We sell pumps, hoses and fittings to people with ordinary home pools, and they keep asking us for an automatic cleaner. I'd like a suction-side one: it hangs on a hose from the pool's own filter pump and wanders over floor and walls, with no electrics in the water. Plan on 30,000 a year. It has to work from 76 L/min, the least these pumps give, and cover an 8 x 4 m pool, 1.5 m deep on average and 3 m at most, in one six-hour pump run. It should swallow leaves, grit and stones up to 8 mm, be gentle on vinyl liners, and not get stuck on ladders and steps.

The hose is a separate pack. Its cuffs are 38 mm or 32 mm, so take both, and don't let the hose wind itself up. Assembled, the cleaner must fit our 750 x 480 x 550 mm carton and weigh under 2 kg dry. People will haul it out by the hose, so allow 150 N there, and 50 N from a hand resting on the bodywork. In the water allow 20 N when it catches a ladder and 15 N for a head-on bump. Pump vacuum with its shocks can reach 1 bar. It lives in sun and chlorine. Owners should be able to clear a blockage and change worn parts at the poolside with ordinary screwdrivers.

We do assembly, welding and bonding ourselves. Around us we have regular suppliers for sheet metal, castings, turned and milled parts, rubber, plastics moulding, extrusions, springs, bar stock, fasteners and small electrics.

The designer's answer:

**What 76 L/min can do**

The only power is moving water: 1.27 L/s at the weakest pump. It must drive the cleaner, hold it to a wall and carry dirt away, all through one hose. The other loads are 150 N through the hose, 1 bar of pulsing vacuum, and knocks.

A turbine with gears and wheels is one way. Even 0.1 bar across it gives 12.7 W, so power is no obstacle. But an 8 mm stone must pass the blades, and gears and shafts would run in grit. The other way is to stop a moving column of water and use the jerk. That needs one moving part, so I choose it.

With a single tube, each stop would also halt the flow from the pump. Two tubes, shut in turn, always leave one open. I use 32 x 2.4 mm PVC pipe, 400 mm long. In its 27.2 mm bore the water runs at 2.2 m/s, and the 0.23 kg column in one tube carries 0.5 N s.

**Why the tubes lean at 45 degrees**

The jerk acts up the tubes, so their lean sets the share that becomes travel. From its origin near the floor to the hose end, the line is 679 mm long. At 30 degrees the cleaner would be over 765 mm long, more than the carton's 750. At 60 degrees only 0.25 N s of each jerk would go into travel. At 45 degrees it measures 671 x 420 x 497 mm, and 0.36 N s of each jerk goes into travel.

**A valve with no pin to seize**

A hinged flap would need a pin and bores in gritty water. Instead a loose wedge, 90 mm long and 47 mm wide, rocks on its narrow edge in a notch at the top of a V-shaped chamber. The V's flanks are the seats, each with an oval port to one tube. The wedge spans 25 degrees and the seats 42, so it swings about 17. Its sides have some 0.5 mm of clearance. Two rails on the baffle plate below keep it in the notch. It is hard TPU, which takes repeated blows; the chamber is ASA, for sun and chlorine.

**Holding a wall while dirt gets in**

A soft disc, 420 mm across its fins, spreads the suction. If it sealed, it would stick and admit no dirt. Runners 2 mm high therefore lift its edge. With the holes and slits this leaves about 2,700 mm2. At 76 L/min, with a flow coefficient of 0.6, the pressure drop is 0.3 kPa; over the 316 mm circle inside the edge that holds about 24 N. The cleaner weighs an estimated 2.6 N under water, so friction of 0.3 gives 7 N on a wall against that weight; the hose's drag is still to be worked out. Between beats, at an estimated twelve a second, the hold gives 2 N s against the jerk's 0.36 N s of lift.

The disc is TPU of 80 Shore A, 3 mm thick, with 36 upturned fins to ride over edges. It turns freely in a groove of the foot pad, with 0.4 mm of radial and 1.2 mm of axial play. The foot stands on twelve TPU pads, 11 mm high, with channels about 21 mm wide between them.

**Weight low, float high**

The plastics weigh little in water, so a 0.20 kg slug of 316 stainless bar sits in the nose, opposite the leaning tubes. A hollow PP float of 147 cm3, with 1.44 N of gross lift, swings above them. Together they turn the disc toward the floor. At 3 m depth the float's 2 mm wall sees about 0.03 x 27 / 2 = 0.4 MPa. The wing plate that holds the weight spans 300 mm and is ribbed underneath for a resting hand.

**Getting off ladders and steps**

The open angle under the tubes would catch a step. An HDPE strap bridges it from body to head, with three 27 mm rollers. A round PP hoop, 303 mm across, surrounds the tubes so that a rail slides off. A rigid guard would do the same, but it would pass each bump straight to the body; the strap bends. HDPE also lets its barbed ends be pinched free by hand.

**Hauled out by the hose**

The spigot has a ribbed step for 38 mm cuffs and a plain end, 31.8 to 32.8 mm, for 32 mm ones. It turns in an acetal bush. A split collar in its groove takes the pull, through an acetal washer, to a housing with two bayonet lugs. At 150 N the collar's ledge carries 150 / 92 = 1.6 MPa, and the lugs 150 / 47 = 3.2 MPa. The shorter cemented tube socket, if it took everything, would see 0.07 MPa. Ball bearings would turn more easily, but would need seals against grit.

**Tooling for 30,000 a year**

This volume carries moulds, so 23 kinds of piece are injection moulded. The tubes are sawn from extruded pipe and the weight from bar. ASA and PVC are joined with solvent cement. PP does not take it, so hoop and float are welded ultrasonically. The chamber's core must draw down the tubes' line, past where the flange and front wall belong. Those become a second moulding, cemented on. The ten screws are bought A4 stainless tapping screws.

**Putting it together and opening it again**

The base is cemented to the body, and the wing plate with its weight is screwed on. The wedge goes in from below, followed by the baffle, which has a hook and one screw. Then come foot and disc, tubes, hoop with float, strap, head and swivel.

To reach the valve, the owner prises out four caps and undoes four foot screws and the baffle screw. The disc stretches off the foot. A quarter turn by hand takes the swivel off and opens the head.

**Check against the brief**

- Carton: met, 671 x 420 x 497 mm in 750 x 480 x 550.
- Mass under 2 kg: estimated at 1.8 kg, to be weighed.
- Running at 76 L/min, and holding a wall: to be tested.
- Coverage: to be tested. At an estimated 3 mm a beat it makes 2.2 m/min, or 0.9 m2/min. Floor and walls are 68 m2, so six hours give nearly five passes, on a random path.
- Stones of 8 mm: the 11 mm channels pass them when new. Whether the disc's edge, only 2 mm up, rides over them is to be tested; it must bend up 6 mm, or get taller gaps. Worn pads lower the channels: before 3 mm is gone, the foot pad must be changed.
- Leaves and grit: to be tested; leaves must also fold into the 32 x 28 mm inlet.
- Vinyl liners: only TPU touches a flat floor; marking to be tested.
- Cuffs: met, both sizes, with 39.3 mm ribs for 38 mm and an end of 31.8 to 32.8 mm for 32 mm. Hose wind-up: the swivel turns without end; its friction under pull is to be tested.
- 150 N on the hose: direct stresses are 3.2 MPa or less in a straight pull. Bending of the lugs, and of the tubes in a slanting pull, must be calculated; a pull test must confirm the bayonet and the cuffs' grip on the spigot.
- 50 N by hand: about 27 MPa estimated with all of it on one wing tip, against some 45 for ASA; to be tested.
- 20 N on the hoop: about 16 MPa estimated, to be tested.
- 15 N bump: to be tested. The strap's weak places are its 6.8 mm roller axles, with a section modulus of 31 mm3, and the neck of its lower tab, with 35, against 47 in the oval between them; the bending stress at each must be worked out first.
- 1 bar: not shown. The head's oval shell, the chamber's flanks and the cemented seam round the chamber, which its core demands, need a fatigue sum for some 260,000 beats a run, then a test.
- Getting free of ladders and steps: to be tested.
- Sun and chlorine: stabilised grades throughout; ageing to be tested. Chlorine attacks acetal: if it fails, bush, washer, pin and rollers need another plastic.
- Service with screwdrivers: met for wedge, foot, disc and swivel, with five screws and a quarter turn. The tubes are cemented and, like the valve's seats in the body, cannot be changed; whether that will do is a question for the buyer, still open.

design.py (build123d, millimetres) builds the pieces and their assembly, and ends with product, the parts list, where each made piece names the folder of its shop programs. Its other words: bodies: what moves as one, the first standing still; joins: how the copies of a body hold; joints: a tree, each at 0 in the pose drawn; holds_by: the pair that keeps a setting, or hand, or load; stops: copies that meet at the end of a range; order: each copy with the way it comes from, and how far; show: about six seconds of the product at work; yearly: how many are made in a year; spec: the ratings, loads, sizes and flows of such a product; turn: leaves its place by turning. Part 1 of 2:

FILE: design.py
"""Twin-tube suction pool cleaner. The nose points to +x; it travels toward -x, where the tubes lean."""
import math

from build123d import *


def sin(degrees):
    return math.sin(math.radians(degrees))


def cos(degrees):
    return math.cos(math.radians(degrees))


def tan(degrees):
    return math.tan(math.radians(degrees))


def polar(radius, angle, about=(0, 0)):
    return about[0] + radius * cos(angle), about[1] + radius * sin(angle)


UP = (Align.CENTER, Align.CENTER, Align.MIN)
DOWN = (Align.CENTER, Align.CENTER, Align.MAX)
SIDES = (1, -1)
DRAFT = 1
CORE_DRAFT = 0.6
WALL = 2.8

# Drive tubes: 32 x 2.4 metric PVC pipe. A station is a distance along their middle line from its origin.
TUBE_SLOPE, TUBE_ORIGIN = 45, (30, 0, 6)
TUBE_D, TUBE_LENGTH, TUBE_OFFSET = 32, 400, 22.5
TUBE_WALL, TUBE_START = 2.4, 154
CEMENT_GAP = 0.05
TUBES = Plane(TUBE_ORIGIN, x_dir=(sin(TUBE_SLOPE), 0, cos(TUBE_SLOPE)), z_dir=(-cos(TUBE_SLOPE), 0, sin(TUBE_SLOPE)))
TUBES_SIDE = Plane(TUBES.origin, x_dir=TUBES.x_dir, z_dir=(0, -1, 0))


def beside_tubes(offset, station):
    """x and z of a place that lies at a station, offset toward the nose from the tubes' middle line."""
    place = TUBES.from_local_coords((offset, 0, station))
    return place.X, place.Z


# Pan-head tapping screws: diameter, head diameter, head height
SMALL_SCREW, LARGE_SCREW = (3.5, 6.6, 2.9), (4.2, 8, 3.5)
SMALL_PILOT, SMALL_CLEAR, LARGE_PILOT = 2.8, 3.9, 3.4
SMALL_LENGTH, WING_LENGTH, LARGE_LENGTH, PILOT_LEAD = 13, 16, 32, 0.4
WASHER_D, WASHER_THICK = 11, 0.8  # ISO 7093, captive on the foot screws

# Foot pad; the channels between its pads are as high as the pads
PAD_HEIGHT, PAD_COUNT, PAD_WIDTH, PAD_FROM, PAD_DRAFT = 11, 12, 7.5, 51, 2
SOLE_R, SOLE_TOP = 67, 14
HUB_R, HUB_INSIDE_R, GROOVE_TOP = 54, 50.5, 19.2
THROAT_X, THROAT_LENGTH, THROAT_WIDTH, THROAT_FLARE = -5, 56, 36, 2
FOOT_SCREWS = [polar(43, angle) for angle in (60, 120, 240, 300)]  # each in line with a pad
WELL_D, WELL_OUTSIDE, WELL_RIM, WELL_SEAT, PRY_WIDTH, PRY_DEPTH = 12, 17.6, 7.5, 15.3, 5, 1.5
FOOT_BOSS_D, FOOT_SQUEEZE, FOOT_BOSS_TOP = 7, 0.2, 30.5
FOOT_BOSS_Z = WELL_SEAT + FOOT_SQUEEZE
CAP_D, CAP_LIP, CAP_HEIGHT, CAP_WALL, CAP_GRIP = 15, 1.5, 5, 1.2, 0.5
FOOT_RIM_R, FOOT_TOP = 66, 22

# Disc
DISC_THICK = 3
DISC_HOLE_R, DISC_HUB_Z, DISC_HUB_THICK, DISC_HUB_R = 54.4, 14.3, 4, 70
DISC_SEAL_R, DISC_CURL_R = 158, 185
# A runner under each fin holds the edge off the floor, so that water and dirt get in and the disc can slide
RUNNER_HEIGHT, RUNNER_FROM, RUNNER_TO, RUNNER_THICK = 2, 150, 180, 2.2
FIN_COUNT, FIN_THICK, FIN_ROOT_R, FIN_TIP_R, FIN_TIP_Z = 36, 2.6, 146, 210, 22
SCALLOP_R, SCALLOP_ROUND, POINT_R = 165, 7, 200
SLIT_COUNT, SLIT_WIDTH, SLIT_FROM = 6, 1.5, 124
VENT_D, VENT_ARC_X, VENT_ARC_R, VENT_PITCH, VENT_COUNT = 5, 208, 91, 19.5, 5
RIDGE_R, RIDGE_WIDTH, RIDGE_HEIGHT = 99, 1.6, 0.6
DISC_TURN = -32

# Flapper and valve chamber
PIVOT_STATION = 143
PIVOT = beside_tubes(0, PIVOT_STATION)
FLAPPER_LENGTH, FLAPPER_WIDTH, FLAPPER_ANGLE, FLAPPER_NOSE_R = 90, 47, 25, 2.5
FLAPPER_R = FLAPPER_LENGTH - FLAPPER_NOSE_R
CHEEK, WEB, WAVE_PITCH, WAVE_HEIGHT, HAMMER = 7, 7, 18, 3, 9
DIMPLE_D, DIMPLE_DEPTH, DIMPLE_ROW, DIMPLE_PITCH = 9, 6.5, 6, 12
SEAT_ANGLE, SEAT_LENGTH, NOTCH_R = 21, 91, 2.75
FLAPPER_SWING = SEAT_ANGLE - FLAPPER_ANGLE / 2 + 0.15
UPPER_SEAT, LOWER_SEAT = TUBE_SLOPE - SEAT_ANGLE, TUBE_SLOPE + SEAT_ANGLE
CHAMBER_DRAFT, ROOF_LENGTH, FRONT_SLOPE = 0.75, 10, 64
ROOF_SLOPE = TUBE_SLOPE - CHAMBER_DRAFT
SHOULDER = polar(SEAT_LENGTH, -UPPER_SEAT, polar(NOTCH_R, 90 - UPPER_SEAT, PIVOT))
EAVE = polar(ROOF_LENGTH, -ROOF_SLOPE, SHOULDER)
CHAMBER_HALF = 22.9

# Main body
BODY_HALF, BODY_EDGE = 27, 5
FLANGE_R, FLANGE_TOP = 59, 25.5
DUCT_END, DUCT_END_R, DUCT_END_BORE_R, DUCT_BORE_R = 56, 14.3, 10.3, 14.8
SOCKET_R, LOWER_SOCKET_TOP, DUCT_BLEND, DUCT_BLEND_LENGTH = 19.5, 174, 4, 55
COLLAR_STATION, COLLAR_PLATE, SOCKET_RIB_R, SOCKET_RIB, COLLAR_PLAY = 184, 2.8, 22.3, 2.6, 0.15
UPPER_SOCKET_TOP = COLLAR_STATION + COLLAR_PLATE + COLLAR_PLAY + SOCKET_RIB
BODY_RIB = 2.6
LADDER_FROM, LADDER_TO, LADDER_OUT, LADDER_RUNGS, LADDER_HALF, LADDER_THICK = 141, 171, 51.5, (143, 153), 7, 3.2
BANDS = [(-32, 90.5, 88), (-28, 70.5, 76), (-22, 50, 66)]  # x and z of the middle, length
BAND_WIDTH, BAND_HEIGHT, BAND_SLOPE, BAND_FLANK = 14, 1.6, 23, 40
SLOT_OFFSET, SLOT_BOTTOM, SLOT_TOP, SLOT_WALL = -47, 85, 107, 2.5
BAFFLE_SCREW_X, BAFFLE_BOSS_D, BAFFLE_BOSS_TOP = 45, 7.6, 35.5
WING_SCREW_AT, WING_BAR_D, WING_BAR_HALF, BAR_WEB = (32, 62), 8, 23.2, 4.4
# Two seats on the flange, into which the wings' posts are screwed from below
POST_X, POST_Y, POST_D, POST_SEAT, POST_SPIGOT = 34, 39, 8, 29.5, 1.2
SEAT_D, SEAT_HEAD_Z = 12, 26

# Baffle plate
BAFFLE_THICK, BAFFLE_R, BAFFLE_WIDTH = 2.5, 50, 55
INLET_X, INLET_LENGTH, INLET_WIDTH = -9, 32, 28
RAIL_Y, RAIL_THICK, RAIL_PLAY, RAIL_TOE_X = 20, 2.8, 1.5, 24
HOOK_WIDTH, HOOK_THICK, HOOK_UNDER, HOOK_TOP, HOOK_REACH, LEDGE_TOP = 10, 1.8, 23.5, 24.8, 1.5, 23.3

# Wing plate
WING_BASE = 26.5
NOSE_REAR, NOSE_TIP, NOSE_HALF, NOSE_ROUND = 14, 109, 29, 20
NOSE_TOP, NOSE_SLOPE, NOSE_DRAFT = 86, 21, 3
# Wing sections: y; then x and z of the leading edge, the crown and the crease; x of the trailing edge
WING_ROOT = (18, (20, 48), (44, 58), (67, 44), 74)
WING_TIP = (150, (-34, 38), (-5, 51), (17, 42), 24)
WING_BEAD, WING_BEAD_HEIGHT = 4.5, 1.3
WING_BOSS_D, WING_BOSS_SEAT, WING_BOSS_END = 12, 27.6, 34
BOSS_BEAD, BOSS_BEAD_HEIGHT, BOSS_BEAD_ENDS = 1.3, 0.7, (30.5, 33.4)
WEIGHT_X, WEIGHT_Z, WEIGHT_D, WEIGHT_HEIGHT, WEIGHT_HOLE = 69, 26.5, 38.1, 22.5, 4.8
WEIGHT_BOSS_D = 8.6
# A spar runs under each wing's crown and on through the nose; x, y and its lower edge at the nose and at its end
SPAR_ROOT, SPAR_END, SPAR_THICK, SPAR_AT_POST = (43, 15, 36), (0, 131, 49), 1.8, 32

# Head and swivel; heights from the seam between shell and plate
HEAD_STATION = 534
# Head sections: height, half width, half depth, depth of the two valleys in each face
HEAD_ROWS = [(0, 53, 40, 0), (14, 52.6, 39.7, 0), (28, 52.1, 39.3, 0.3), (42, 51.2, 38.7, 1.2), (56, 49, 37.5, 2.1), (70, 44.4, 35.6, 2.2), (84, 37.2, 32.8, 1.3), (98, 27.8, 27.8, 0)]
VALLEY_AT, VALLEY_SPREAD = 25, 13
BELL_TOP = HEAD_ROWS[-1][0]
PIP_D, PIP_HEIGHT, PIP_FROM, PIP_PITCH, PIP_COUNT = 5.5, 1, 11, 12, 5
PLATE_DROP, PLATE_EDGE, PLATE_LIP, PLATE_LIP_THICK = 7, 5, 5, 1.6
HEAD_SEAT = TUBE_START + TUBE_LENGTH - HEAD_STATION
# The neck is a housing that carries the whole swivel, and comes off the head with a quarter turn by hand
NECK_R, NECK_FOOT, NECK_TOP, NECK_RIBS = 27.2, BELL_TOP + 0.1, 103, 12
MOUTH_R, MOUTH_PLAY, MOUTH_LEDGE = 24.2, 0.15, 93
HOUSING_BOTTOM, HOUSING_END_R, HOUSING_BORE_R = 85, 23.2, 21.6
# Two bayonet lugs, each trailing a spring arm with a detent; angles from the detent
BAYONET_R, BAYONET_THICK, BAYONET_FROM, BAYONET_TO, BAYONET_TURN = 25.8, 3, -59, -25, 90
ARM_WIDTH, ARM_THICK, ARM_TO, DETENT = 1.5, 2.4, 3.5, 0.9
BAYONET_PLAY = 0.25  # under the head's ledge
BAYONET_TOP = MOUTH_LEDGE - BAYONET_PLAY
BEARING_FLANGE_R, BEARING_FLANGE, BEARING_BORE_R, BEARING_PLAY, SWIVEL_PLAY = 25, 2, 19.5, 0.1, 0.2
GATE_FLAT = 0.5  # on the bearing's flange
NECK_RIM = NECK_TOP + BEARING_FLANGE - 0.2
SWIVEL_TAPER = (NECK_TOP - HOUSING_BOTTOM) * tan(CORE_DRAFT)
THRUST_R, THRUST_THICK, END_FLOAT = 23.2, 2.8, 0.6
SWIVEL_COLLAR_HEIGHT, COLLAR_SLEEVE, COLLAR_FLANGE, COLLAR_GROOVE, COLLAR_GAP, SPIGOT_LIP = 10, 3.4, 3, 0.8, 2.5, 3.5
JOURNAL_R, JOURNAL_LENGTH = BEARING_BORE_R - SWIVEL_PLAY, BEARING_FLANGE + NECK_TOP - HOUSING_BOTTOM + THRUST_THICK + END_FLOAT
JOURNAL_END_R = JOURNAL_R - SWIVEL_TAPER
SPIGOT_BOTTOM = -JOURNAL_LENGTH - SWIVEL_COLLAR_HEIGHT - SPIGOT_LIP
SPIGOT_FLANGE_R, SPIGOT_FLANGE = 23.5, 3.5
CUFF_LARGE, CUFF_SMALL = 38, 32  # pool hose cuffs, 1 1/2 and 1 1/4 inch
CUFF_LEAD, CUFF_GRIP = 0.2, 0.8  # the plain end is so much under its cuff at the tip, and over it at the root
SPIGOT_STEP, SPIGOT_HEIGHT, SPIGOT_RIBS, SPIGOT_RIB_PITCH, SPIGOT_RIB_HEIGHT = 21, 40, 4, 4.1, 1.3

# Hoop, about its centre: x toward the top spoke, z toward the head. Its rim is more upright than square to the tubes.
HOOP_CENTRE, HOOP_TILT = (-100.5, 155), 18
HOOP_R, RIM_WIDTH, RIM_THICK, RIM_CONE = 147, 11, 5.5, 45
HOOP_PLATE = 4.4
HOOP_PARTING = -(RIM_WIDTH - RIM_THICK) / 2 * sin(RIM_CONE)
HUB_STATION, HUB_FROM, HUB_TO, SPOKE_FLAT, SPOKE_BEND = 198.5, -10, 65, (-64, 134), 25
HOOP_EYE_X, HOOP_EYE_R = 12, 27
SPOKE_PITCH, SPOKE_TIP = 120, 11
SPOKE_OUTSIDE = [(105, 7.5), (72, 12), (50, 21), (30, 34.5), (8, 38.5), (-12, 48), (-29, 69), (-47, 96)]
SPOKE_INSIDE = [(-59, 84), (-45, 53), (-35, 34)]
HOOP_LIP = 1.6
# A rib runs under the outer edge of hub and spokes: its depth at the hub and at the rim
HOOP_RIB, HOOP_RIB_INSET, RIB_AT_HUB, RIB_AT_RIM = 3.2, 0.5, 7, 1.6
HOOP_LEAN = TUBE_SLOPE - HOOP_TILT
HOOP = Plane((HOOP_CENTRE[0], 0, HOOP_CENTRE[1]), x_dir=(sin(HOOP_LEAN), 0, cos(HOOP_LEAN)), z_dir=(-cos(HOOP_LEAN), 0, sin(HOOP_LEAN)))

# Hoop collar, about the upper tube
COLLAR = Plane(TUBES.from_local_coords((TUBE_OFFSET, 0, COLLAR_STATION)), TUBES.x_dir, TUBES.z_dir)
COLLAR_WALL, SKIRT_R, SKIRT_DEPTH, SKIRT_LEGS = 2.4, 26, 17, 11
BAND_R, BAND_X, BAND_LEGS = 34, 3, 24
BAND_TOP = HUB_STATION - HOOP_PLATE / 2 * cos(HOOP_TILT) - COLLAR_STATION
COLLAR_BARB = 0.8

# Float, about its pivot: z along the egg
FLOAT_PIVOT, FLOAT_LEAN = (128.5, 0, 8), 21
FLOAT_R, FLOAT_HALF, FLOAT_CENTRE = 27, 48, 56
FLOAT_WALL, FORK_WALL = 2, 4.2  # the wall thickens toward the fork
SEAM_BEAD, SEAM_WIDTH, SEAM_LIP, SEAM_LIP_THICK = 0.5, 1.2, 2.5, 1.1
LUG_R, LUG_THICK, LUG_BLEND, EAR_R, EAR_THICK, EAR_PLAY = 6.5, 8, 1.5, 6.2, 4.8, 0.2
LUG_POCKET = (11, 3)
FORK_HALF = LUG_THICK / 2 + EAR_PLAY + EAR_THICK
RESTRICTOR_AT, RESTRICTOR_R, RESTRICTOR_THICK = 9, 2, 4  # the stop on which the upright float bears, so far from the egg's axis
PIN_D, PIN_NECK_D, PIN_BARB, PIN_HEAD_D, PIN_HEAD, PIN_TIP, PIN_SLIT = 6, 5, 0.5, 8.5, 1.6, 3, 1.8
EYE_D, PIN_SLIT_FROM, PIN_PLAY, PIN_FLATS, PIN_WEB = 6.3, 0.5, 0.2, 3.4, 2
FLOAT_FOLDED = -86.8

# Bumper strap: corners of its middle line, with the radius at each
STRAP_WIDTH, STRAP_THICK = 19, 5
# Each end is a forked tab whose barbs stand proud in two scallops, where finger and thumb pinch them free; sizes along it are from its tip
TAB_WIDTH, TAB_THICK, TAB_LENGTH, TAB_PLAY, TAB_BARB, TAB_CATCH, TAB_RAMP = 13, 4, 27, 0.15, 0.8, 9.5, 3.2
FORK_SLIT, FORK_DEPTH, WINDOW_FROM = 6, 19.5, 0.8
FINGER_R, FINGER_AT = 7, (12, 3.6)
CLIP_OFFSET, CLIP_FROM, CLIP_WALL, STRAP_END = -45.5, 500, 1.7, 523.5
STRAP_START, STRAP_FROM = SLOT_BOTTOM + 0.05, 110
STRAP_BENDS = [(beside_tubes(SLOT_OFFSET, 123), 16), ((-162, 35), 40), ((-238, 40), 55), ((-301, 86), 100), ((-341, 154), 200), ((-355, 251), 300), (beside_tubes(CLIP_OFFSET, 494), 12)]
ROLLER_XS = (-139, -194, -265)
ROLLER_R, ROLLER_HALF, ROLLER_WALL, ROLLER_PLAY = 13.5, 12, 2, 0.25
AXLE_D, AXLE_BLEND = 6.8, 5
PEG_D, PEG_HEIGHT, PEG_Y = 2, 2.5, 10.3
TONGUE_WIDTH, TONGUE_THICK, TONGUE_LENGTH = 9, 3.8, 10


def polygon(points, plane=Plane.XZ):
    with BuildSketch(plane) as sketch:
        with BuildLine():
            Polyline(*points, close=True)
        make_face()
    return sketch.sketch


def turned(points, place=Plane.XY):
    """The solid that a profile of (radius, height) points sweeps about the z axis of a place."""
    with BuildPart() as solid:
        revolve(polygon(points), Axis.Z)
    return place.location * solid.part


def pin(diameter, start, end, place=Plane.XY, draft=CORE_DRAFT):
    """A round with draft: it has the diameter at the height start, and narrows toward end."""
    return turned([(0, start), (diameter / 2, start), (diameter / 2 - abs(end - start) * tan(draft), end), (0, end)], place)


def pilot(diameter, start, end, place=Plane.XY):
    """A cored hole for a tapping screw, with a lead-in at the height start."""
    radius, lead = diameter / 2 + 0.05, math.copysign(PILOT_LEAD, end - start)
    return turned([(0, start), (radius + PILOT_LEAD, start), (radius, start + lead), (radius - abs(end - start) * tan(CORE_DRAFT), end), (0, end)], place)


def across(x, z, side=1):
    """The plane at x, z whose z axis points out to one side."""
    return Plane((x, 0, z), x_dir=(1, 0, 0), z_dir=(0, side, 0))


def u_outline(radius, centre, legs, plane=Plane.XY):
    """Round toward +x about centre, with straight flanks back to x = -legs."""
    with BuildSketch(plane) as sketch:
        with BuildLine():
            Polyline((centre, radius), (-legs, radius), (-legs, -radius), (centre, -radius))
            ThreePointArc((centre, -radius), (centre + radius, 0), (centre, radius))
        make_face()
    return sketch.sketch


def down_to(height, slope, start):
    """Where a line that falls from start at a slope, toward the nose, reaches a height."""
    return polar((start[1] - height) / sin(slope), -slope, start)


def chamber_outline(grow, bottom):
    """The valve chamber from the side: notch, upper seat, roof, lower seat."""
    radius = NOTCH_R + grow
    upper_start, lower_start = polar(radius, 90 - UPPER_SEAT, PIVOT), polar(radius, -90 - LOWER_SEAT, PIVOT)
    shoulder = polar(SEAT_LENGTH + grow * tan((ROOF_SLOPE - UPPER_SEAT) / 2), -UPPER_SEAT, upper_start)
    with BuildSketch(Plane.XZ) as sketch:
        with BuildLine():
            Polyline(upper_start, shoulder, down_to(bottom, ROOF_SLOPE, shoulder), down_to(bottom, LOWER_SEAT, lower_start), lower_start)
            ThreePointArc(lower_start, polar(radius, 180 - TUBE_SLOPE, PIVOT), upper_start)
        make_face()
    return sketch.sketch


MOUTH_REAR = down_to(FOOT_TOP, LOWER_SEAT, polar(NOTCH_R, -90 - LOWER_SEAT, PIVOT))[0]


def chamber_room(bottom, inset=0):
    """The valve chamber, which widens down the tubes' line."""
    top, low = PIVOT_STATION + 2 * NOTCH_R, -80
    narrow = CHAMBER_HALF - inset
    wide = narrow + (top - low) * tan(CHAMBER_DRAFT)
    with BuildPart() as room:
        extrude(chamber_outline(-inset, bottom), FLANGE_R, both=True)
        extrude(polygon([(-wide, low), (wide, low), (narrow, top), (-narrow, top)], Plane(TUBES.origin, (0, 1, 0), TUBES.x_dir)), FLANGE_R, both=True, mode=Mode.INTERSECT)
    return room.part


def before_front_wall(back=0):
    """All that lies ahead of the front wall's outer face, once that is moved back."""
    start = (EAVE[0] - back / sin(FRONT_SLOPE), EAVE[1])
    top, toe = down_to(SHOULDER[1], FRONT_SLOPE, start), down_to(0, FRONT_SLOPE, start)
    with BuildPart() as ahead:
        extrude(polygon([top, toe, (NOSE_TIP, 0), (NOSE_TIP, top[1])]), FLANGE_R, both=True)
    return ahead.part


def tube_line(side):
    return Plane(TUBES.from_local_coords((side * TUBE_OFFSET, 0, 0)), TUBES.x_dir, TUBES.z_dir)


def duct_room(side):
    """One duct with its tube socket; it runs out through a seat and leaves an oval port there."""
    top = UPPER_SOCKET_TOP if side > 0 else LOWER_SOCKET_TOP
    seat = TUBE_D / 2 + CEMENT_GAP
    mouth = seat + (top - TUBE_START) * tan(CORE_DRAFT)
    return turned([(0, DUCT_END), (DUCT_END_BORE_R, DUCT_END), (DUCT_BORE_R, TUBE_START), (seat, TUBE_START), (mouth, top - 0.6), (mouth + 0.6, top), (0, top)], tube_line(side))


def slot_room():
    """The slot for the strap's tab."""
    with BuildPart() as room:
        with BuildSketch(TUBES.offset(SLOT_BOTTOM)):
            with Locations((SLOT_OFFSET, 0)):
                Rectangle(TAB_THICK + 2 * TAB_PLAY, TAB_WIDTH + 2 * TAB_PLAY)
        extrude(amount=SLOT_TOP - SLOT_BOTTOM, taper=-CORE_DRAFT)
    return room.part


# The tips of the strap's two tabs; z runs from the tip into the strap
LOWER_TAB = Plane(TUBES.from_local_coords((SLOT_OFFSET, 0, STRAP_START)), TUBES.x_dir, TUBES.z_dir)
UPPER_TAB = Plane(TUBES.from_local_coords((CLIP_OFFSET, 0, STRAP_END)), TUBES.x_dir, -TUBES.z_dir)
CLIP_TAB = Plane((0, 0, STRAP_END - HEAD_STATION + PLATE_DROP), (1, 0, 0), (0, 0, -1))  # the upper one, in the clip's own frame


def barb_windows(tip, reach=TAB_WIDTH):
    """The two windows that a tab's barbs snap into, and the finger scallops round them."""
    with BuildPart() as windows:
        with Locations(tip.offset(WINDOW_FROM)):
            Box(TAB_THICK - 0.5, 2 * reach, TAB_CATCH + TAB_PLAY - WINDOW_FROM, align=UP)
        with BuildSketch(Plane(tip.origin, tip.y_dir, tip.x_dir)):
            with Locations(*[(side * FINGER_AT[0], FINGER_AT[1]) for side in SIDES]):
                Circle(FINGER_R)
        extrude(amount=TAB_THICK + SLOT_WALL, both=True)
    return windows.part


def duct_blend(duct):
    """The upper duct's foot, blended into the sloping face of the chamber."""
    x, z = polar(WALL - 0.5, 90 - UPPER_SEAT, SHOULDER)
    slope = UPPER_SEAT - 1  # it sinks into the face toward the notch, and so runs out
    face = Plane((x, 0, z), x_dir=(cos(slope), 0, -sin(slope)), z_dir=(sin(slope), 0, cos(slope)))
    with BuildPart() as blend:
        with Locations(face):
            Box(4 * SEAT_LENGTH, SEAT_LENGTH, 2 * SOCKET_R + WALL, align=DOWN)
        add(turned([(max(radius - 0.1, 0), station) for radius, station in (*duct, (SOCKET_R, TUBE_LENGTH / 2), (0, TUBE_LENGTH / 2))], tube_line(1)))
        fillet([edge for edge in blend.edges() if edge.geom_type == GeomType.ELLIPSE], DUCT_BLEND)
        with Locations(face.offset(-1)):
            Box(DUCT_BLEND_LENGTH, 2 * (BODY_HALF - BODY_EDGE) - 0.5, SOCKET_R, align=(Align.MAX, Align.CENTER, Align.MIN), mode=Mode.INTERSECT)
    return blend.part


def make_main_body():
    """Valve chamber, ducts and sockets."""
    # Flange and front wall are a second moulding, the body base, so that the chamber's core can draw
    with BuildPart() as chamber:
        extrude(chamber_outline(WALL, FOOT_TOP - 3 * BODY_EDGE), BODY_HALF, both=True, taper=DRAFT)
        fillet([edge for edge in chamber.edges() if abs(edge.center().Y) > BODY_HALF - 0.1 and edge.center().Z > FOOT_TOP], BODY_EDGE)
        above_eave = polar(2 * WALL, 90 - ROOF_SLOPE, EAVE)
        extrude(polygon([above_eave, EAVE, down_to(0, FRONT_SLOPE, EAVE), (NOSE_TIP, 0), (NOSE_TIP, above_eave[1])]), FLANGE_R, both=True, mode=Mode.SUBTRACT)
        # Three raised bands on each flank
        for side in SIDES:
            with BuildSketch(Plane.XZ.offset(side * BODY_HALF)) as bands:
                for x, z, length in BANDS:
                    with Locations((x, z)):
                        SlotOverall(length, BAND_WIDTH, rotation=-BAND_SLOPE)
                add(chamber_outline(WALL - BODY_EDGE - 0.8, FLANGE_TOP + 3).rotate(Axis.X, -90), mode=Mode.INTERSECT)
            extrude(bands.sketch, BAND_HEIGHT, dir=(0, -side, 0), taper=BAND_FLANK)
    with BuildPart() as body:
        add(chamber.part)
        # Ducts and sockets; the upper one has two ribs that locate the hoop collar
        duct = [(0, DUCT_END), (DUCT_END_R, DUCT_END), (SOCKET_R, LOWER_SOCKET_TOP)]
        below, above = COLLAR_STATION - COLLAR_PLAY, UPPER_SOCKET_TOP - SOCKET_RIB
        ribs = [(SOCKET_R, below - SOCKET_RIB), (SOCKET_RIB_R, below - SOCKET_RIB + 0.6), (SOCKET_RIB_R, below - 0.1), (SOCKET_R, below), (SOCKET_R, above), (SOCKET_RIB_R, above + 0.1), (SOCKET_RIB_R, UPPER_SOCKET_TOP)]
        add(turned([*duct, *ribs, (0, UPPER_SOCKET_TOP)], tube_line(1)))
        add(turned([*duct, (0, LOWER_SOCKET_TOP)], tube_line(-1)))
        add(duct_blend(duct))
        split(bisect_by=Plane.XY.offset(FLANGE_TOP), keep=Keep.TOP)
        # Webs in the middle plane: between the sockets, and under the strap's slot
        extrude(polygon([(-9, PIVOT_STATION + 1), (9, PIVOT_STATION + 1), (9, LOWER_SOCKET_TOP - 2), (-9, LOWER_SOCKET_TOP - 2)], TUBES_SIDE), BODY_RIB / 2, both=True)
        slot_floor = SLOT_BOTTOM - SLOT_WALL
        extrude(polygon([beside_tubes(-TUBE_OFFSET, SLOT_TOP - 1), beside_tubes(SLOT_OFFSET, SLOT_TOP - 1), beside_tubes(SLOT_OFFSET, slot_floor + 1), (2 - FLANGE_R, FLANGE_TOP), (MOUTH_REAR, FLANGE_TOP)]), BODY_RIB / 2, both=True)
        # Ladder-like lug on the upper socket; its top end keys the hoop collar
        with BuildSketch(TUBES_SIDE):
            with BuildLine():
                Polyline((TUBE_OFFSET, LADDER_FROM), (LADDER_OUT - 2, LADDER_FROM), (LADDER_OUT, LADDER_RUNGS[1]), (LADDER_OUT, LADDER_TO), (TUBE_OFFSET, LADDER_TO), close=True)
            make_face()
            for station, length in ((sum(LADDER_RUNGS) / 2, 5.5), (LADDER_RUNGS[1] + 6.5, 8)):
                with Locations((TUBE_OFFSET + SOCKET_R + 3, station)):
                    RectangleRounded(5, length, 1, mode=Mode.SUBTRACT)
        extrude(amount=LADDER_THICK / 2, both=True)
        for station in LADDER_RUNGS:
            with BuildSketch(TUBES_SIDE):
                with Locations((TUBE_OFFSET, station)):
                    Rectangle(LADDER_OUT + 2 - TUBE_OFFSET, 2, align=(Align.MIN, Align.CENTER))
            extrude(amount=LADDER_HALF, both=True, taper=DRAFT)
        # Pocket for the strap's tab
        with BuildSketch(TUBES_SIDE):
            with Locations((SLOT_OFFSET, (slot_floor + SLOT_TOP) / 2)):
                RectangleRounded(TAB_THICK + 2 * SLOT_WALL + 0.4, SLOT_TOP - slot_floor, 1.5)
        extrude(amount=TAB_WIDTH / 2 + SLOT_WALL, both=True, taper=DRAFT)
        # The roof runs on as a web to a cross bar for the wing plate's screws
        for side in SIDES:
            add(pin(WING_BAR_D, 0, WING_BAR_HALF, across(*WING_SCREW_AT, side)))
        under = polar(0.1, 90 - ROOF_SLOPE, polar(-2, -ROOF_SLOPE, EAVE))
        over = polar(WALL - 0.3, 90 - ROOF_SLOPE, polar(2, -ROOF_SLOPE, SHOULDER))
        extrude(polygon([under, polar(BAR_WEB / 2, -100, WING_SCREW_AT), polar(BAR_WEB / 2, 80, WING_SCREW_AT), over]), BODY_HALF - BODY_EDGE - 1, both=True, taper=DRAFT)
        # Water ways, slot and holes
        add(chamber_room(FOOT_TOP), mode=Mode.SUBTRACT)
        add(slot_room(), mode=Mode.SUBTRACT)
        add(barb_windows(LOWER_TAB), mode=Mode.SUBTRACT)
        for side in SIDES:
            add(duct_room(side), mode=Mode.SUBTRACT)
            add(pilot(SMALL_PILOT, WING_BAR_HALF, 0, across(*WING_SCREW_AT, side)), mode=Mode.SUBTRACT)
    return body.part


def make_body_base():
    """The round flange under the body, with the chamber's mouth and front wall."""
    with BuildPart() as mouth:
        add(chamber_room(FOOT_TOP - 1))
        add(before_front_wall(WALL), mode=Mode.SUBTRACT)
    with BuildPart() as front:
        add(chamber_room(FOOT_TOP, CEMENT_GAP))
        add(before_front_wall(WALL), mode=Mode.INTERSECT)
        add(before_front_wall(), mode=Mode.SUBTRACT)
        split(bisect_by=Plane.XY.offset(SHOULDER[1] - 3.5), keep=Keep.BOTTOM)
    with BuildPart() as base:
        revolve(polygon([(0, FOOT_TOP), (FLANGE_R, FOOT_TOP), (FLANGE_R, FLANGE_TOP - 1), (FLANGE_R - 1, FLANGE_TOP), (0, FLANGE_TOP)]), Axis.Z)
        add(mouth.part, mode=Mode.SUBTRACT)
        add(front.part)
        # A square ledge for the baffle's hook
        with Locations((MOUTH_REAR, 0, LEDGE_TOP)):
            Box(HOOK_REACH + 0.5, HOOK_WIDTH + 0.6, FLANGE_TOP, align=(Align.MAX, Align.CENTER, Align.MIN), mode=Mode.SUBTRACT)
            Box(HOOK_REACH + 0.5, HOOK_WIDTH + 0.6, LEDGE_TOP - FOOT_TOP, align=(Align.MAX, Align.CENTER, Align.MAX))
        # Two low ribs locate the body's flanks
        with Locations(*[(0, side * (BODY_HALF + CEMENT_GAP + 1), FLANGE_TOP) for side in SIDES]):
            Box(FLANGE_R, 2, 1.5, align=UP)
        # The foot's bosses reach through the soft pad, so that its screws seat on them; a boss for the baffle
        for x, y in FOOT_SCREWS:
            place = Plane((x, y, 0))
            add(pin(FOOT_BOSS_D + 0.15, FOOT_TOP, FOOT_BOSS_Z, place))
            add(pin(FOOT_BOSS_D, FLANGE_TOP, FOOT_BOSS_TOP, place, 5))
            add(pilot(SMALL_PILOT, FOOT_BOSS_Z, FOOT_BOSS_TOP - 1.8, place), mode=Mode.SUBTRACT)
        add(pin(BAFFLE_BOSS_D, FLANGE_TOP, BAFFLE_BOSS_TOP, Plane((BAFFLE_SCREW_X, 0, 0))))
        add(pilot(SMALL_PILOT, FOOT_TOP, BAFFLE_BOSS_TOP - 1.8, Plane((BAFFLE_SCREW_X, 0, 0))), mode=Mode.SUBTRACT)
        # Seats for the wings' posts, with the screw heads sunk into the flange
        top, socket, head = POST_SEAT + POST_SPIGOT, POST_D / 2 + 0.15, SMALL_SCREW[1] / 2 + 0.4
        for side in SIDES:
            place = Plane((POST_X, side * POST_Y, 0))
            add(pin(SEAT_D, FLANGE_TOP, top, place, DRAFT))
            add(turned([(0, FOOT_TOP), (head + 0.1, FOOT_TOP), (head, SEAT_HEAD_Z), (SMALL_CLEAR / 2, SEAT_HEAD_Z), (SMALL_CLEAR / 2 + 0.05, POST_SEAT), (socket, POST_SEAT), (socket, top - 0.5), (socket + 0.5, top), (0, top)], place), mode=Mode.SUBTRACT)
    return base.part


def make_flapper():
    """A loose wedge; its narrow edge lies on the y axis, and it hangs toward -z"""
    half = FLAPPER_ANGLE / 2
    nose = polar(FLAPPER_NOSE_R, half)
    corner = polar(math.sqrt(FLAPPER_R**2 - FLAPPER_NOSE_R**2), half - 90, nose)
    with BuildPart() as flapper:
        with BuildSketch(Plane.XZ) as wedge:
            with BuildLine():
                ThreePointArc(nose, (0, FLAPPER_NOSE_R), (-nose[0], nose[1]))
                Line((-nose[0], nose[1]), (-corner[0], corner[1]))
                ThreePointArc((-corner[0], corner[1]), (0, -FLAPPER_R), corner)
                Line(corner, nose)
            make_face()
            fillet(wedge.vertices().group_by(Axis.Y)[0], 1.5)
        extrude(amount=FLAPPER_WIDTH / 2, both=True)
        # Above the wide end, the flanks taper as the chamber does
        narrow = FLAPPER_WIDTH / 2 - (FLAPPER_LENGTH - HAMMER) * tan(CHAMBER_DRAFT)
        for side in SIDES:
            extrude(polygon([(side * FLAPPER_WIDTH / 2, HAMMER - FLAPPER_R), (side * FLAPPER_WIDTH, HAMMER - FLAPPER_R), (side * FLAPPER_WIDTH, FLAPPER_NOSE_R + 0.1), (side * narrow, FLAPPER_NOSE_R + 0.1)], Plane.YZ), FLAPPER_R, both=True, mode=Mode.SUBTRACT)
        # The faces are cored down to a wavy web between the cheeks
        start, end = -WAVE_PITCH / 2, HAMMER - FLAPPER_R
        waves = [(WAVE_HEIGHT / 2 * sin(90 * k), start + WAVE_PITCH * (1 - k / 4)) for k in range(22)]
        for side in SIDES:
            with BuildPart(mode=Mode.PRIVATE) as hollow:
                with BuildSketch(Plane.XZ):
                    with BuildLine():
                        wave = Spline(*[(x + side * WEB / 2, z) for x, z in waves])
                        Polyline(wave @ 1, (side * 30, waves[-1][1]), (side * 30, waves[0][1]), wave @ 0)
                    make_face()
                extrude(amount=FLAPPER_WIDTH, both=True)
                with BuildSketch(Plane.YZ):
                    with Locations((0, (start + end) / 2)):
                        RectangleRounded(FLAPPER_WIDTH - 2 * CHEEK, start - end, 3)
                extrude(amount=side * 25, taper=-DRAFT, mode=Mode.INTERSECT)
            add(hollow.part, mode=Mode.SUBTRACT)
        # Six dimples in the wide end catch the first flow
        with Locations(Plane.XY.offset(DIMPLE_DEPTH - DIMPLE_D / 2 - FLAPPER_R)), GridLocations(2 * DIMPLE_ROW, DIMPLE_PITCH, 2, 3):
            Sphere(DIMPLE_D / 2, mode=Mode.SUBTRACT)
            Cylinder(DIMPLE_D / 2, DIMPLE_DEPTH, align=DOWN, mode=Mode.SUBTRACT)
    return flapper.part


def make_baffle_plate():
    """Closes the chamber but for an off-centre inlet; two curved rails keep the flapper in its notch"""
    with BuildPart() as baffle:
        with BuildSketch(Plane.XY.offset(FOOT_TOP)):
            Circle(BAFFLE_R)
            Rectangle(3 * BAFFLE_R, BAFFLE_WIDTH, mode=Mode.INTERSECT)
            with Locations((INLET_X, 0)):
                RectangleRounded(INLET_LENGTH, INLET_WIDTH, 6, mode=Mode.SUBTRACT)
            with Locations((BAFFLE_SCREW_X, 0)):
                Circle(SMALL_CLEAR / 2, mode=Mode.SUBTRACT)
            with Locations((MOUTH_REAR + 0.1, 0)):
                Rectangle(2, HOOK_WIDTH + 1, align=(Align.MAX, Align.CENTER), mode=Mode.SUBTRACT)
        extrude(amount=-BAFFLE_THICK)
        low, middle, high = (polar(FLAPPER_R + RAIL_PLAY, angle - TUBE_SLOPE, PIVOT) for angle in (2 - SEAT_ANGLE, 0, SEAT_ANGLE - 3))
        with BuildSketch(Plane.XZ) as rail:
            with BuildLine():
                ThreePointArc(low, middle, high)
                Polyline(high, (high[0] + 3, high[1]), (RAIL_TOE_X, FOOT_TOP), (low[0] - 0.3, FOOT_TOP), low)
            make_face()
        thin = RAIL_THICK / 2 - (high[1] + 1 - FOOT_TOP) * tan(CORE_DRAFT)
        for y in (RAIL_Y, -RAIL_Y):
            with BuildPart():
                extrude(rail.sketch, BAFFLE_WIDTH, both=True)
                extrude(polygon([(y - RAIL_THICK / 2, FOOT_TOP), (y + RAIL_THICK / 2, FOOT_TOP), (y + thin, high[1] + 1), (y - thin, high[1] + 1)], Plane.YZ), BAFFLE_R, both=True, mode=Mode.INTERSECT)
        # The hook slides over the ledge at the rear of the chamber's mouth; the screw holds the other end
        heel = MOUTH_REAR + 0.1
        extrude(polygon([(heel, FOOT_TOP), (heel, HOOK_UNDER), (heel - HOOK_REACH, HOOK_UNDER), (heel - HOOK_REACH, HOOK_TOP), (heel + HOOK_THICK - 0.1, HOOK_TOP), (heel + HOOK_THICK, FOOT_TOP)]), HOOK_WIDTH / 2, both=True)
    return baffle.part


def make_foot_pad():
    """Soft ring with the disc's groove; it stands on tall traction pads, between which twelve channels lead dirt to the flared throat"""
    with BuildPart() as foot:
        revolve(polygon([(0, PAD_HEIGHT), (SOLE_R, PAD_HEIGHT), (SOLE_R, SOLE_TOP - 0.2), (HUB_R, SOLE_TOP), (HUB_R, GROOVE_TOP), (FOOT_RIM_R, GROOVE_TOP + 0.2), (FOOT_RIM_R, FOOT_TOP - 1.5), (FOOT_RIM_R - 1.5, FOOT_TOP - 0.3), (FLANGE_R, FOOT_TOP), (HUB_INSIDE_R + 0.3, FOOT_TOP), (HUB_INSIDE_R, SOLE_TOP), (0, SOLE_TOP)]), Axis.Z)
        with BuildSketch(Plane.XY.offset(PAD_HEIGHT)):
            with PolarLocations((PAD_FROM + SOLE_R - 0.5) / 2, PAD_COUNT):
                SlotOverall(SOLE_R - 0.5 - PAD_FROM, PAD_WIDTH)
        extrude(amount=-PAD_HEIGHT, taper=PAD_DRAFT)
        with BuildSketch(Plane.XY.offset(SOLE_TOP)):
            with Locations((THROAT_X, 0)):
                RectangleRounded(THROAT_LENGTH + 2 * WALL, THROAT_WIDTH + 2 * WALL, 8 + WALL)
        extrude(amount=FOOT_TOP - BAFFLE_THICK - SOLE_TOP, taper=DRAFT)
        with BuildSketch(Plane.XY.offset(FOOT_TOP - BAFFLE_THICK)):
            with Locations((THROAT_X, 0)):
                RectangleRounded(THROAT_LENGTH, THROAT_WIDTH, 8)
        extrude(amount=-FOOT_TOP, taper=-DRAFT, mode=Mode.SUBTRACT)
        fillet(foot.faces().filter_by(Plane.XY.offset(PAD_HEIGHT)).filter_by_position(Axis.Z, PAD_HEIGHT, PAD_HEIGHT)[0].inner_wires().sort_by(SortBy.LENGTH)[-1].edges(), THROAT_FLARE)
        # Screw wells: the heads lie above the sole, out of reach of wear. A notch in each rim lets a blade under the cap's lip.
        bore, shoulder = FOOT_BOSS_D / 2 + 0.1, WELL_SEAT + WALL
        for x, y in FOOT_SCREWS:
            place = Plane((x, y, 0), x_dir=(-x, -y, 0))
            add(turned([(0, WELL_RIM), (WELL_OUTSIDE / 2 - 0.4, WELL_RIM), (WELL_OUTSIDE / 2, PAD_HEIGHT), (WELL_OUTSIDE / 2, SOLE_TOP), (WELL_OUTSIDE / 2 - 0.3, shoulder - 1), (bore + WALL, shoulder), (bore + WALL - 0.1, FOOT_TOP), (0, FOOT_TOP)], place))
            add(turned([(0, WELL_RIM), (WELL_D / 2 + 0.4, WELL_RIM), (WELL_D / 2, WELL_RIM + 0.4), (WELL_D / 2 - 0.08, WELL_SEAT), (bore, WELL_SEAT), (bore + 0.1, FOOT_TOP - 0.5), (bore + 0.6, FOOT_TOP), (0, FOOT_TOP)], place), mode=Mode.SUBTRACT)
            with Locations(place.offset(WELL_RIM)):
                Box(WELL_OUTSIDE, PRY_WIDTH, PRY_DEPTH, align=(Align.MIN, Align.CENTER, Align.MIN), mode=Mode.SUBTRACT)
    return foot.part


def make_foot_cap():
    """Covers a foot screw; its lip lies on the well's rim at z = 0, and its plug is tight in the soft pad"""
    radius = (WELL_D + CAP_GRIP) / 2
    with BuildPart() as cap:
        lip = [(0, -CAP_LIP), (CAP_D / 2 - 0.8, -CAP_LIP), (CAP_D / 2, 0.8 - CAP_LIP), (CAP_D / 2, 0)]
        plug = [(radius, 0), (radius - 0.05, CAP_HEIGHT - 1), (radius - 0.55, CAP_HEIGHT), (radius - CAP_WALL, CAP_HEIGHT), (radius - CAP_WALL - 0.1, 0), (0, 0)]
        revolve(polygon([*lip, *plug]), Axis.Z)
    return cap.part


def disc_underside(lift=0, reach=FIN_TIP_R):
    """Hub, slope, flat land and upturned edge of the disc, as edges from the axis outward."""
    with BuildLine() as line:
        Polyline((0, DISC_HUB_Z + lift), (DISC_HUB_R, DISC_HUB_Z + lift), (DISC_SEAL_R, RUNNER_HEIGHT + lift), (DISC_CURL_R, RUNNER_HEIGHT + lift))
        curl = TangentArc((DISC_CURL_R, RUNNER_HEIGHT + lift), (FIN_TIP_R, FIN_TIP_Z - 2.5 + lift), tangent=(1, 0))
        if reach > FIN_TIP_R:
            Line(curl @ 1, (reach, FIN_TIP_Z - 2.5 + lift))
    return line.line


def under_disc(lift=0, reach=FIN_TIP_R, depth=5):
    """All that lies under the disc's underside, once that is lifted."""
    with BuildPart() as under:
        with BuildSketch(Plane.XZ):
            with BuildLine():
                add(disc_underside(lift, reach))
                Polyline((reach, FIN_TIP_Z - 2.5 + lift), (reach, -depth), (0, -depth), (0, DISC_HUB_Z + lift))
            make_face()
        revolve(axis=Axis.Z)
    return under.part


def make_disc():
    pitch = 360 / FIN_COUNT
    slits = [(k + 0.5) * 360 / SLIT_COUNT for k in range(SLIT_COUNT)]
    with BuildPart() as fin:
        extrude(polygon([(FIN_ROOT_R - 12, RUNNER_HEIGHT + 1), (FIN_ROOT_R, RUNNER_HEIGHT + DISC_THICK + 1.5), (FIN_TIP_R - 4, FIN_TIP_Z), (FIN_TIP_R - 1.5, FIN_TIP_Z), (FIN_TIP_R - 0.3, FIN_TIP_Z - 1), (FIN_TIP_R - 0.2, -1), (FIN_ROOT_R - 12, -1)]), FIN_THICK, both=True)
        thin = FIN_THICK / 2 - (FIN_TIP_Z + 2) * tan(DRAFT)
        extrude(polygon([(-FIN_THICK / 2, -1), (FIN_THICK / 2, -1), (thin, FIN_TIP_Z + 1), (-thin, FIN_TIP_Z + 1)], Plane.YZ), FIN_TIP_R, mode=Mode.INTERSECT)
    with BuildPart() as runner:
        ramp = 3 * RUNNER_HEIGHT
        extrude(polygon([(RUNNER_FROM - 2 * ramp, RUNNER_HEIGHT + 4), (RUNNER_FROM, 0), (RUNNER_TO, 0), (RUNNER_TO + ramp, RUNNER_HEIGHT + 1.5)]), RUNNER_THICK / 2, both=True)
    with BuildPart() as ridges:
        with BuildSketch():
            with PolarLocations(VENT_ARC_X, SLIT_COUNT):
                Circle(RIDGE_R + RIDGE_WIDTH / 2)
            with PolarLocations(VENT_ARC_X, SLIT_COUNT):
                Circle(RIDGE_R - RIDGE_WIDTH / 2, mode=Mode.SUBTRACT)
            Circle(FIN_ROOT_R - 3, mode=Mode.INTERSECT)
        extrude(amount=FIN_TIP_Z)
        add(under_disc(DISC_THICK + RIDGE_HEIGHT), mode=Mode.INTERSECT)
    with BuildPart() as disc:
        add(under_disc(DISC_THICK))
        # Scalloped edge, with a point under each fin
        with BuildSketch(Plane.XY.offset(-1)) as star:
            with BuildLine():
                Polyline(*[polar(radius, (k + 0.5) * pitch + turn) for k in range(FIN_COUNT) for radius, turn in ((POINT_R, -0.2), (POINT_R, 0.2), (SCALLOP_R - SCALLOP_ROUND, pitch / 2))], close=True)
            make_face()
            fillet([corner for corner in star.vertices() if math.hypot(corner.X, corner.Y) < SCALLOP_R], SCALLOP_ROUND * 0.75)
        extrude(amount=2 * FIN_TIP_Z, mode=Mode.INTERSECT)
        add(ridges.part)
        with PolarLocations(0, FIN_COUNT, pitch / 2):
            add(fin.part)
        hub_top = DISC_HUB_Z + DISC_HUB_THICK
        add(turned([(0, 0), (FOOT_RIM_R, 0), (FOOT_RIM_R, DISC_HUB_Z + 2), (FOOT_RIM_R - 4, hub_top), (0, hub_top)]))
        add(under_disc(), mode=Mode.SUBTRACT)
        with PolarLocations(0, FIN_COUNT, pitch / 2):
            add(runner.part)
        # Centre hole, slits, and five vents on an arc between each two slits
        with BuildSketch(Plane.XY.offset(-1)):
            Circle(DISC_HOLE_R)
            with PolarLocations((SLIT_FROM + DISC_CURL_R) / 2, SLIT_COUNT, slits[0]):
                SlotOverall(DISC_CURL_R - SLIT_FROM, SLIT_WIDTH)
            with PolarLocations(VENT_ARC_X, SLIT_COUNT), Locations(*[polar(VENT_ARC_R, 180 + (k - VENT_COUNT // 2) * VENT_PITCH) for k in range(VENT_COUNT)]):
                Circle(VENT_D / 2)
        extrude(amount=FIN_TIP_Z, mode=Mode.SUBTRACT)
    return disc.part


def nose_form(inset):
    """The nose, less an inset all round; the room inside runs out at the rear and below."""
    past = 2 * bool(inset)
    with BuildPart() as nose:
        plan = u_outline(NOSE_HALF - inset + past * tan(NOSE_DRAFT), NOSE_TIP - NOSE_HALF, past - NOSE_REAR + 4 * inset, Plane.XY.offset(WING_BASE - past))
        extrude(plan, NOSE_TOP, taper=NOSE_DRAFT)
        roof = Plane((NOSE_REAR, 0, NOSE_TOP), x_dir=(cos(NOSE_SLOPE), 0, -sin(NOSE_SLOPE)), z_dir=(sin(NOSE_SLOPE), 0, cos(NOSE_SLOPE)))
        split(bisect_by=roof.offset(-inset), keep=Keep.BOTTOM)
        top = nose.faces().filter_by(roof.offset(-inset))[0]
        fillet([edge for edge in top.edges() if edge.center().X > NOSE_REAR + 10], NOSE_ROUND - inset)
    return nose.part


def wing_section(y, side, inset, bead=0):
    """The wing's section at y: a beaded leading edge, an arched top, a crease and a steep trailing face."""
    share = (y - WING_ROOT[0]) / (WING_TIP[0] - WING_ROOT[0])
    lead, crown, crease = (Vector(root) + (Vector(tip) - Vector(root)) * share for root, tip in zip(WING_ROOT[1:4], WING_TIP[1:4]))
    trail = WING_ROOT[4] + (WING_TIP[4] - WING_ROOT[4]) * share
    with BuildSketch(Plane.XZ.offset(-side * y)) as section:
        with BuildLine():
            if inset:
                lead, crease = lead + (0, -1.15 * inset), crease + (-0.75 * inset, -0.8 * inset)
                ThreePointArc(lead + (1, 0), crown + (0, -inset), crease)
                Polyline(crease, (trail - 0.85 * inset, WING_BASE - 1), (lead.X - 6, WING_BASE - 1), lead + (-6, -0.5), lead + (1, 0))
            else:
                lead, crease = lead + (-bead / 3, bead), crease + (0.75 * bead, 0.8 * bead)
                back = lead + (WING_BEAD, 2.2)
                ThreePointArc(lead, lead + (1.6, 2.2), back)
                ThreePointArc(back, crown + (0, bead), crease)
                Polyline(crease, (trail + bead, WING_BASE), (lead.X - 1, WING_BASE), lead)
        make_face()
    return section.sketch


def wing_plate_form(inset=0, body_room=True):
    """Nose and wings as one solid down to their base plane; with an inset, the room under them."""
    with BuildPart() as form:
        add(nose_form(inset))
        root, tip = WING_ROOT[0], WING_TIP[0]
        for side in SIDES:
            if inset:
                loft([wing_section(y, side, inset) for y in (root, tip + 3)], ruled=True)
            else:
                loft([wing_section(y, side, 0) for y in (root, tip - 2)], ruled=True)
                loft([wing_section(y, side, 0, WING_BEAD_HEIGHT) for y in (tip - WING_BEAD, tip + 1)], ruled=True)
        if inset and body_room:
            # Room for the body's front
            eave = polar(WALL + 0.9, 80 - ROOF_SLOPE, EAVE)
            front = polygon([(0, WING_BASE - 2), down_to(WING_BASE - 2, FRONT_SLOPE + 4, eave), eave, down_to(NOSE_TOP, ROOF_SLOPE, eave), (0, NOSE_TOP)], Plane.XZ)
            with BuildPart():
                extrude(front, NOSE_TOP, both=True)
                half = BODY_HALF + BAND_HEIGHT + 0.4
                extrude(polygon([(-half - 1, WING_BASE - 2), (half + 1, WING_BASE - 2), (half, NOSE_TOP), (-half, NOSE_TOP)], Plane.YZ), NOSE_TIP, mode=Mode.INTERSECT)
        if not inset:
            extrude(polygon([(-tip, WING_BASE - 1), (tip, WING_BASE - 1), (tip - NOSE_TOP * tan(2), WING_BASE + NOSE_TOP), (NOSE_TOP * tan(2) - tip, WING_BASE + NOSE_TOP)], Plane.YZ), tip, both=True, mode=Mode.INTERSECT)
    return form.part


def wing_bosses():
    """The two bosses on the nose's flanks, which stand on the wings; each has two ring beads."""
    x, z = WING_SCREW_AT
    rings = [(WING_BOSS_D / 2 + BOSS_BEAD_HEIGHT, end - BOSS_BEAD, end) for end in BOSS_BEAD_ENDS]
    with BuildPart() as bosses:
        for side in SIDES:
            for radius, start, end in [(WING_BOSS_D / 2, WING_BAR_HALF, WING_BOSS_END), *rings]:
                with BuildSketch(Plane.XZ.offset(side * start)):
                    with BuildLine():
                        ThreePointArc(polar(radius, 5, (x, z)), (x, z + radius), polar(radius, 175, (x, z)))
                        Polyline(polar(radius, 175, (x, z)), (x - radius - 1, z - 12), (x + radius + 1, z - 12), polar(radius, 5, (x, z)))
                    make_face()
                extrude(amount=side * (end - start))
    return bosses.part

def spar(side):
    """The rib under one wing's crown, with its post and the cross rib that ties the post to both edges"""
    (x0, y0, z0), (x1, y1, z1) = SPAR_ROOT, SPAR_END
    run, knee = math.hypot(x1 - x0, y1 - y0), math.hypot(POST_X - x0, POST_Y - y0)
    along = Vector(x1 - x0, side * (y1 - y0), 0).normalized()
    post = Plane((POST_X, side * POST_Y, 0))
    with BuildPart() as ribs:
        add(rib([(-0.3, z0), (knee, SPAR_AT_POST), (knee + POST_D, SPAR_AT_POST), (run - 25, z1 - 6), (run, z1)], Plane((x0, side * y0, 0), x_dir=along)))
        add(rib([(-19, z1 - 2.5), (-POST_D, SPAR_AT_POST + 1), (34, SPAR_AT_POST + 1)], post))
        add(turned([(0, POST_SEAT), (POST_D / 2 - 0.4, POST_SEAT), (POST_D / 2, POST_SEAT + 0.4), (POST_D / 2 + (NOSE_TOP - POST_SEAT) * tan(CORE_DRAFT), NOSE_TOP), (0, NOSE_TOP)], post))
    return ribs.part


def rib(edge, place):
    """A drafted rib that rises from a lower edge; the edge's points are x and z in a place."""
    thick = SPAR_THICK / 2 + (NOSE_TOP - SPAR_ROOT[2]) * tan(CORE_DRAFT)
    thin = SPAR_THICK / 2 - SPAR_ROOT[2] * tan(CORE_DRAFT)
    with BuildPart() as wall:
        extrude(polygon([*edge, (edge[-1][0], NOSE_TOP), (edge[0][0], NOSE_TOP)]), WALL, both=True)
        extrude(polygon([(-thin, 0), (thin, 0), (thick, NOSE_TOP), (-thick, NOSE_TOP)], Plane.YZ), WING_TIP[0], both=True, mode=Mode.INTERSECT)
    return place.location * wall.part


def nose_fittings():
    """What hangs inside the plate: the weight's boss, pads for the cross bar, and the spars with the bulkhead that joins them"""
    x, z = WING_SCREW_AT
    weight_top = WEIGHT_Z + WEIGHT_HEIGHT
    with BuildPart() as in_nose:
        add(pin(WEIGHT_BOSS_D, weight_top, NOSE_TOP, Plane((WEIGHT_X, 0, 0)), -CORE_DRAFT))
        with BuildSketch(Plane.XY.offset(weight_top)):
            with Locations((WEIGHT_X, 0)):
                Rectangle(1.6, 2 * NOSE_HALF)
        with BuildSketch(Plane.XY.offset(z - WING_BAR_D / 2 - 0.5)):
            with Locations(*[(x, side * (WING_BAR_HALF + 3.1)) for side in SIDES]):
                Rectangle(WING_BAR_D + 1, 6)
        extrude(amount=NOSE_TOP - weight_top, taper=-CORE_DRAFT)
        add(nose_form(WALL / 2), mode=Mode.INTERSECT)
    with BuildPart() as fittings:
        add(rib([(-SPAR_ROOT[1] - 0.2, SPAR_ROOT[2]), (SPAR_ROOT[1] + 0.2, SPAR_ROOT[2])], Plane((SPAR_ROOT[0], 0, 0), x_dir=(0, 1, 0))))
        for side in SIDES:
            add(spar(side))
        add(wing_plate_form(WALL / 2, body_room=False), mode=Mode.INTERSECT)
        add(in_nose.part)
        add(pilot(LARGE_PILOT, weight_top, WEIGHT_Z + LARGE_LENGTH + 1, Plane((WEIGHT_X, 0, 0))), mode=Mode.SUBTRACT)
        for side in SIDES:
            add(pilot(SMALL_PILOT, POST_SEAT, POST_SEAT + 21, Plane((POST_X, side * POST_Y, 0))), mode=Mode.SUBTRACT)
    return fittings.part


def cross_bar_room():
    """Room in the nose for the ends of the body's cross bar"""
    with BuildPart() as room:
        with BuildSketch(Plane.XZ):
            with Locations((WING_SCREW_AT[0], WING_SCREW_AT[1] - 1)):
                SlotCenterToCenter(2, WING_BAR_D + 0.2, rotation=90)
        extrude(amount=WING_BAR_HALF + 0.05, both=True)
    return room.part


def wing_screw_room(side):
    seat = SMALL_SCREW[1] / 2 + 0.4
    return turned([(0, WING_BAR_HALF - 1), (SMALL_CLEAR / 2, WING_BAR_HALF - 1), (SMALL_CLEAR / 2, WING_BOSS_SEAT), (seat, WING_BOSS_SEAT), (seat + 0.1, WING_BOSS_END), (0, WING_BOSS_END)], across(*WING_SCREW_AT, side))


def make_wing_plate():
    with BuildPart() as plate:
        add(wing_plate_form())
        add(wing_bosses())
        add(wing_plate_form(WALL), mode=Mode.SUBTRACT)
        add(nose_fittings())
        add(cross_bar_room(), mode=Mode.SUBTRACT)
        for side in SIDES:
            add(wing_screw_room(side), mode=Mode.SUBTRACT)
    return plate.part


def make_nose_weight():
    """Sinks the cleaner and, with the float, rights it"""
    with BuildPart() as weight:
        Cylinder(WEIGHT_D / 2, WEIGHT_HEIGHT, align=UP)
        Cylinder(WEIGHT_HOLE / 2, WEIGHT_HEIGHT, align=UP, mode=Mode.SUBTRACT)
    return weight.part


def make_drive_tube():
    with BuildPart() as tube:
        with BuildSketch():
            Circle(TUBE_D / 2)
            Circle(TUBE_D / 2 - TUBE_WALL, mode=Mode.SUBTRACT)
        extrude(amount=TUBE_LENGTH)
    return tube.part


def head_section(height, wide, deep, valley):
    """An oval with two shallow valleys in each broad face."""
    points = []
    for angle in range(0, 360, 10):
        dent = valley * math.exp(-(((abs(angle % 180 - 90) - VALLEY_AT) / VALLEY_SPREAD) ** 2))
        points.append(((wide - dent) * cos(angle), (deep - dent) * sin(angle)))
    with BuildSketch(Plane.XY.offset(height)) as section:
        with BuildLine():
            Spline(*points, periodic=True)
        make_face()
    return section.sketch


def head_form(inset=0):
    """The bell of the head, less an inset all round."""
    sections = []
    for k, (height, wide, deep, valley) in enumerate(HEAD_ROWS):
        before, after = HEAD_ROWS[max(k - 1, 0)], HEAD_ROWS[min(k + 1, len(HEAD_ROWS) - 1)]
        steep = [math.hypot(1, (after[i] - before[i]) / (after[0] - before[0])) for i in (1, 2)]
        sections.append(head_section(height, wide - inset * steep[0], deep - inset * steep[1], valley))
    with BuildPart() as bell:
        loft(sections)
    return bell.part


def head_pips(side):
    """The row of small domes up the middle of one broad face."""
    ball = (PIP_D**2 / 4 + PIP_HEIGHT**2) / (2 * PIP_HEIGHT)
    with BuildPart() as pips:
        for k in range(PIP_COUNT):
            height = PIP_FROM + k * PIP_PITCH
            low, high = next((a, b) for a, b in zip(HEAD_ROWS, HEAD_ROWS[1:]) if a[0] <= height < b[0])
            deep = low[2] + (high[2] - low[2]) * (height - low[0]) / (high[0] - low[0])
            with Locations((0, side * (deep + PIP_HEIGHT - ball), height)):
                Sphere(ball)
    return pips.part


def head_outside():
    with BuildPart() as outside:
        add(head_form())
        for side in SIDES:
            add(head_pips(side))
    return outside.part


def sector(inner, outer, start, end, low, high):
    """A piece of a ring about the z axis, between two angles and two heights."""
    with BuildPart() as piece:
        revolve(polygon([(inner, low), (outer, low), (outer, high), (inner, high)]), Axis.Z, end - start)
    return Rot(0, 0, start) * piece.part


def detent(base, inner, outer):
    """A low ridge along x, whose flanks slope at 45 degrees."""
    with BuildPart() as ridge:
        extrude(polygon([(-DETENT - 0.5, base - 0.2), (DETENT + 0.5, base - 0.2), (0.3, base + DETENT), (-0.3, base + DETENT)], Plane.YZ.offset(inner)), outer - inner, dir=(1, 0, 0))
    return ridge.part


def head_mouth():
    """The bore for the swivel's housing, with the two slots through which its lugs pass"""
    start, end = BAYONET_FROM + BAYONET_TURN - 2, ARM_TO + BAYONET_TURN + 2
    with BuildPart() as mouth:
        add(turned([(0, MOUTH_LEDGE), (MOUTH_R, MOUTH_LEDGE), (MOUTH_R + 0.05, BELL_TOP - 0.5), (MOUTH_R + 0.55, BELL_TOP), (0, BELL_TOP)]))
        for turn in (0, 180):
            with BuildPart():
                add(turned([(0, MOUTH_LEDGE), (BAYONET_R + 0.2, MOUTH_LEDGE), (BAYONET_R + 0.26, BELL_TOP), (0, BELL_TOP)]))
                with BuildSketch(Plane.XY.offset(MOUTH_LEDGE)):
                    Polygon((0, 0), polar(2 * BAYONET_R, start + turn), polar(2 * BAYONET_R, end + turn), align=None)
                extrude(amount=BELL_TOP - MOUTH_LEDGE, taper=-DRAFT, mode=Mode.INTERSECT)
    return mouth.part


def head_room():
    """The room in which both tubes' flows meet. Its ceiling has a lead-in, a notch and an end stop for each bayonet lug"""
    with BuildPart() as room:
        add(head_form(WALL))
        split(bisect_by=Plane.XY.offset(MOUTH_LEDGE), keep=Keep.BOTTOM)
        for turn in (0, 180):
            for angle in (0, BAYONET_FROM + BAYONET_TURN - 2):
                add(Rot(0, 0, turn + angle) * detent(MOUTH_LEDGE, MOUTH_R - 1, BAYONET_R + 0.15))
            add(sector(MOUTH_R + 0.1, 2 * MOUTH_R, turn + BAYONET_FROM - 7, turn + BAYONET_FROM - 0.2, MOUTH_LEDGE - 2.5, BELL_TOP), mode=Mode.SUBTRACT)
    return room.part


def make_head_shell():
    with BuildPart() as shell:
        add(head_outside())
        add(head_room(), mode=Mode.SUBTRACT)
        add(head_mouth(), mode=Mode.SUBTRACT)
    return shell.part
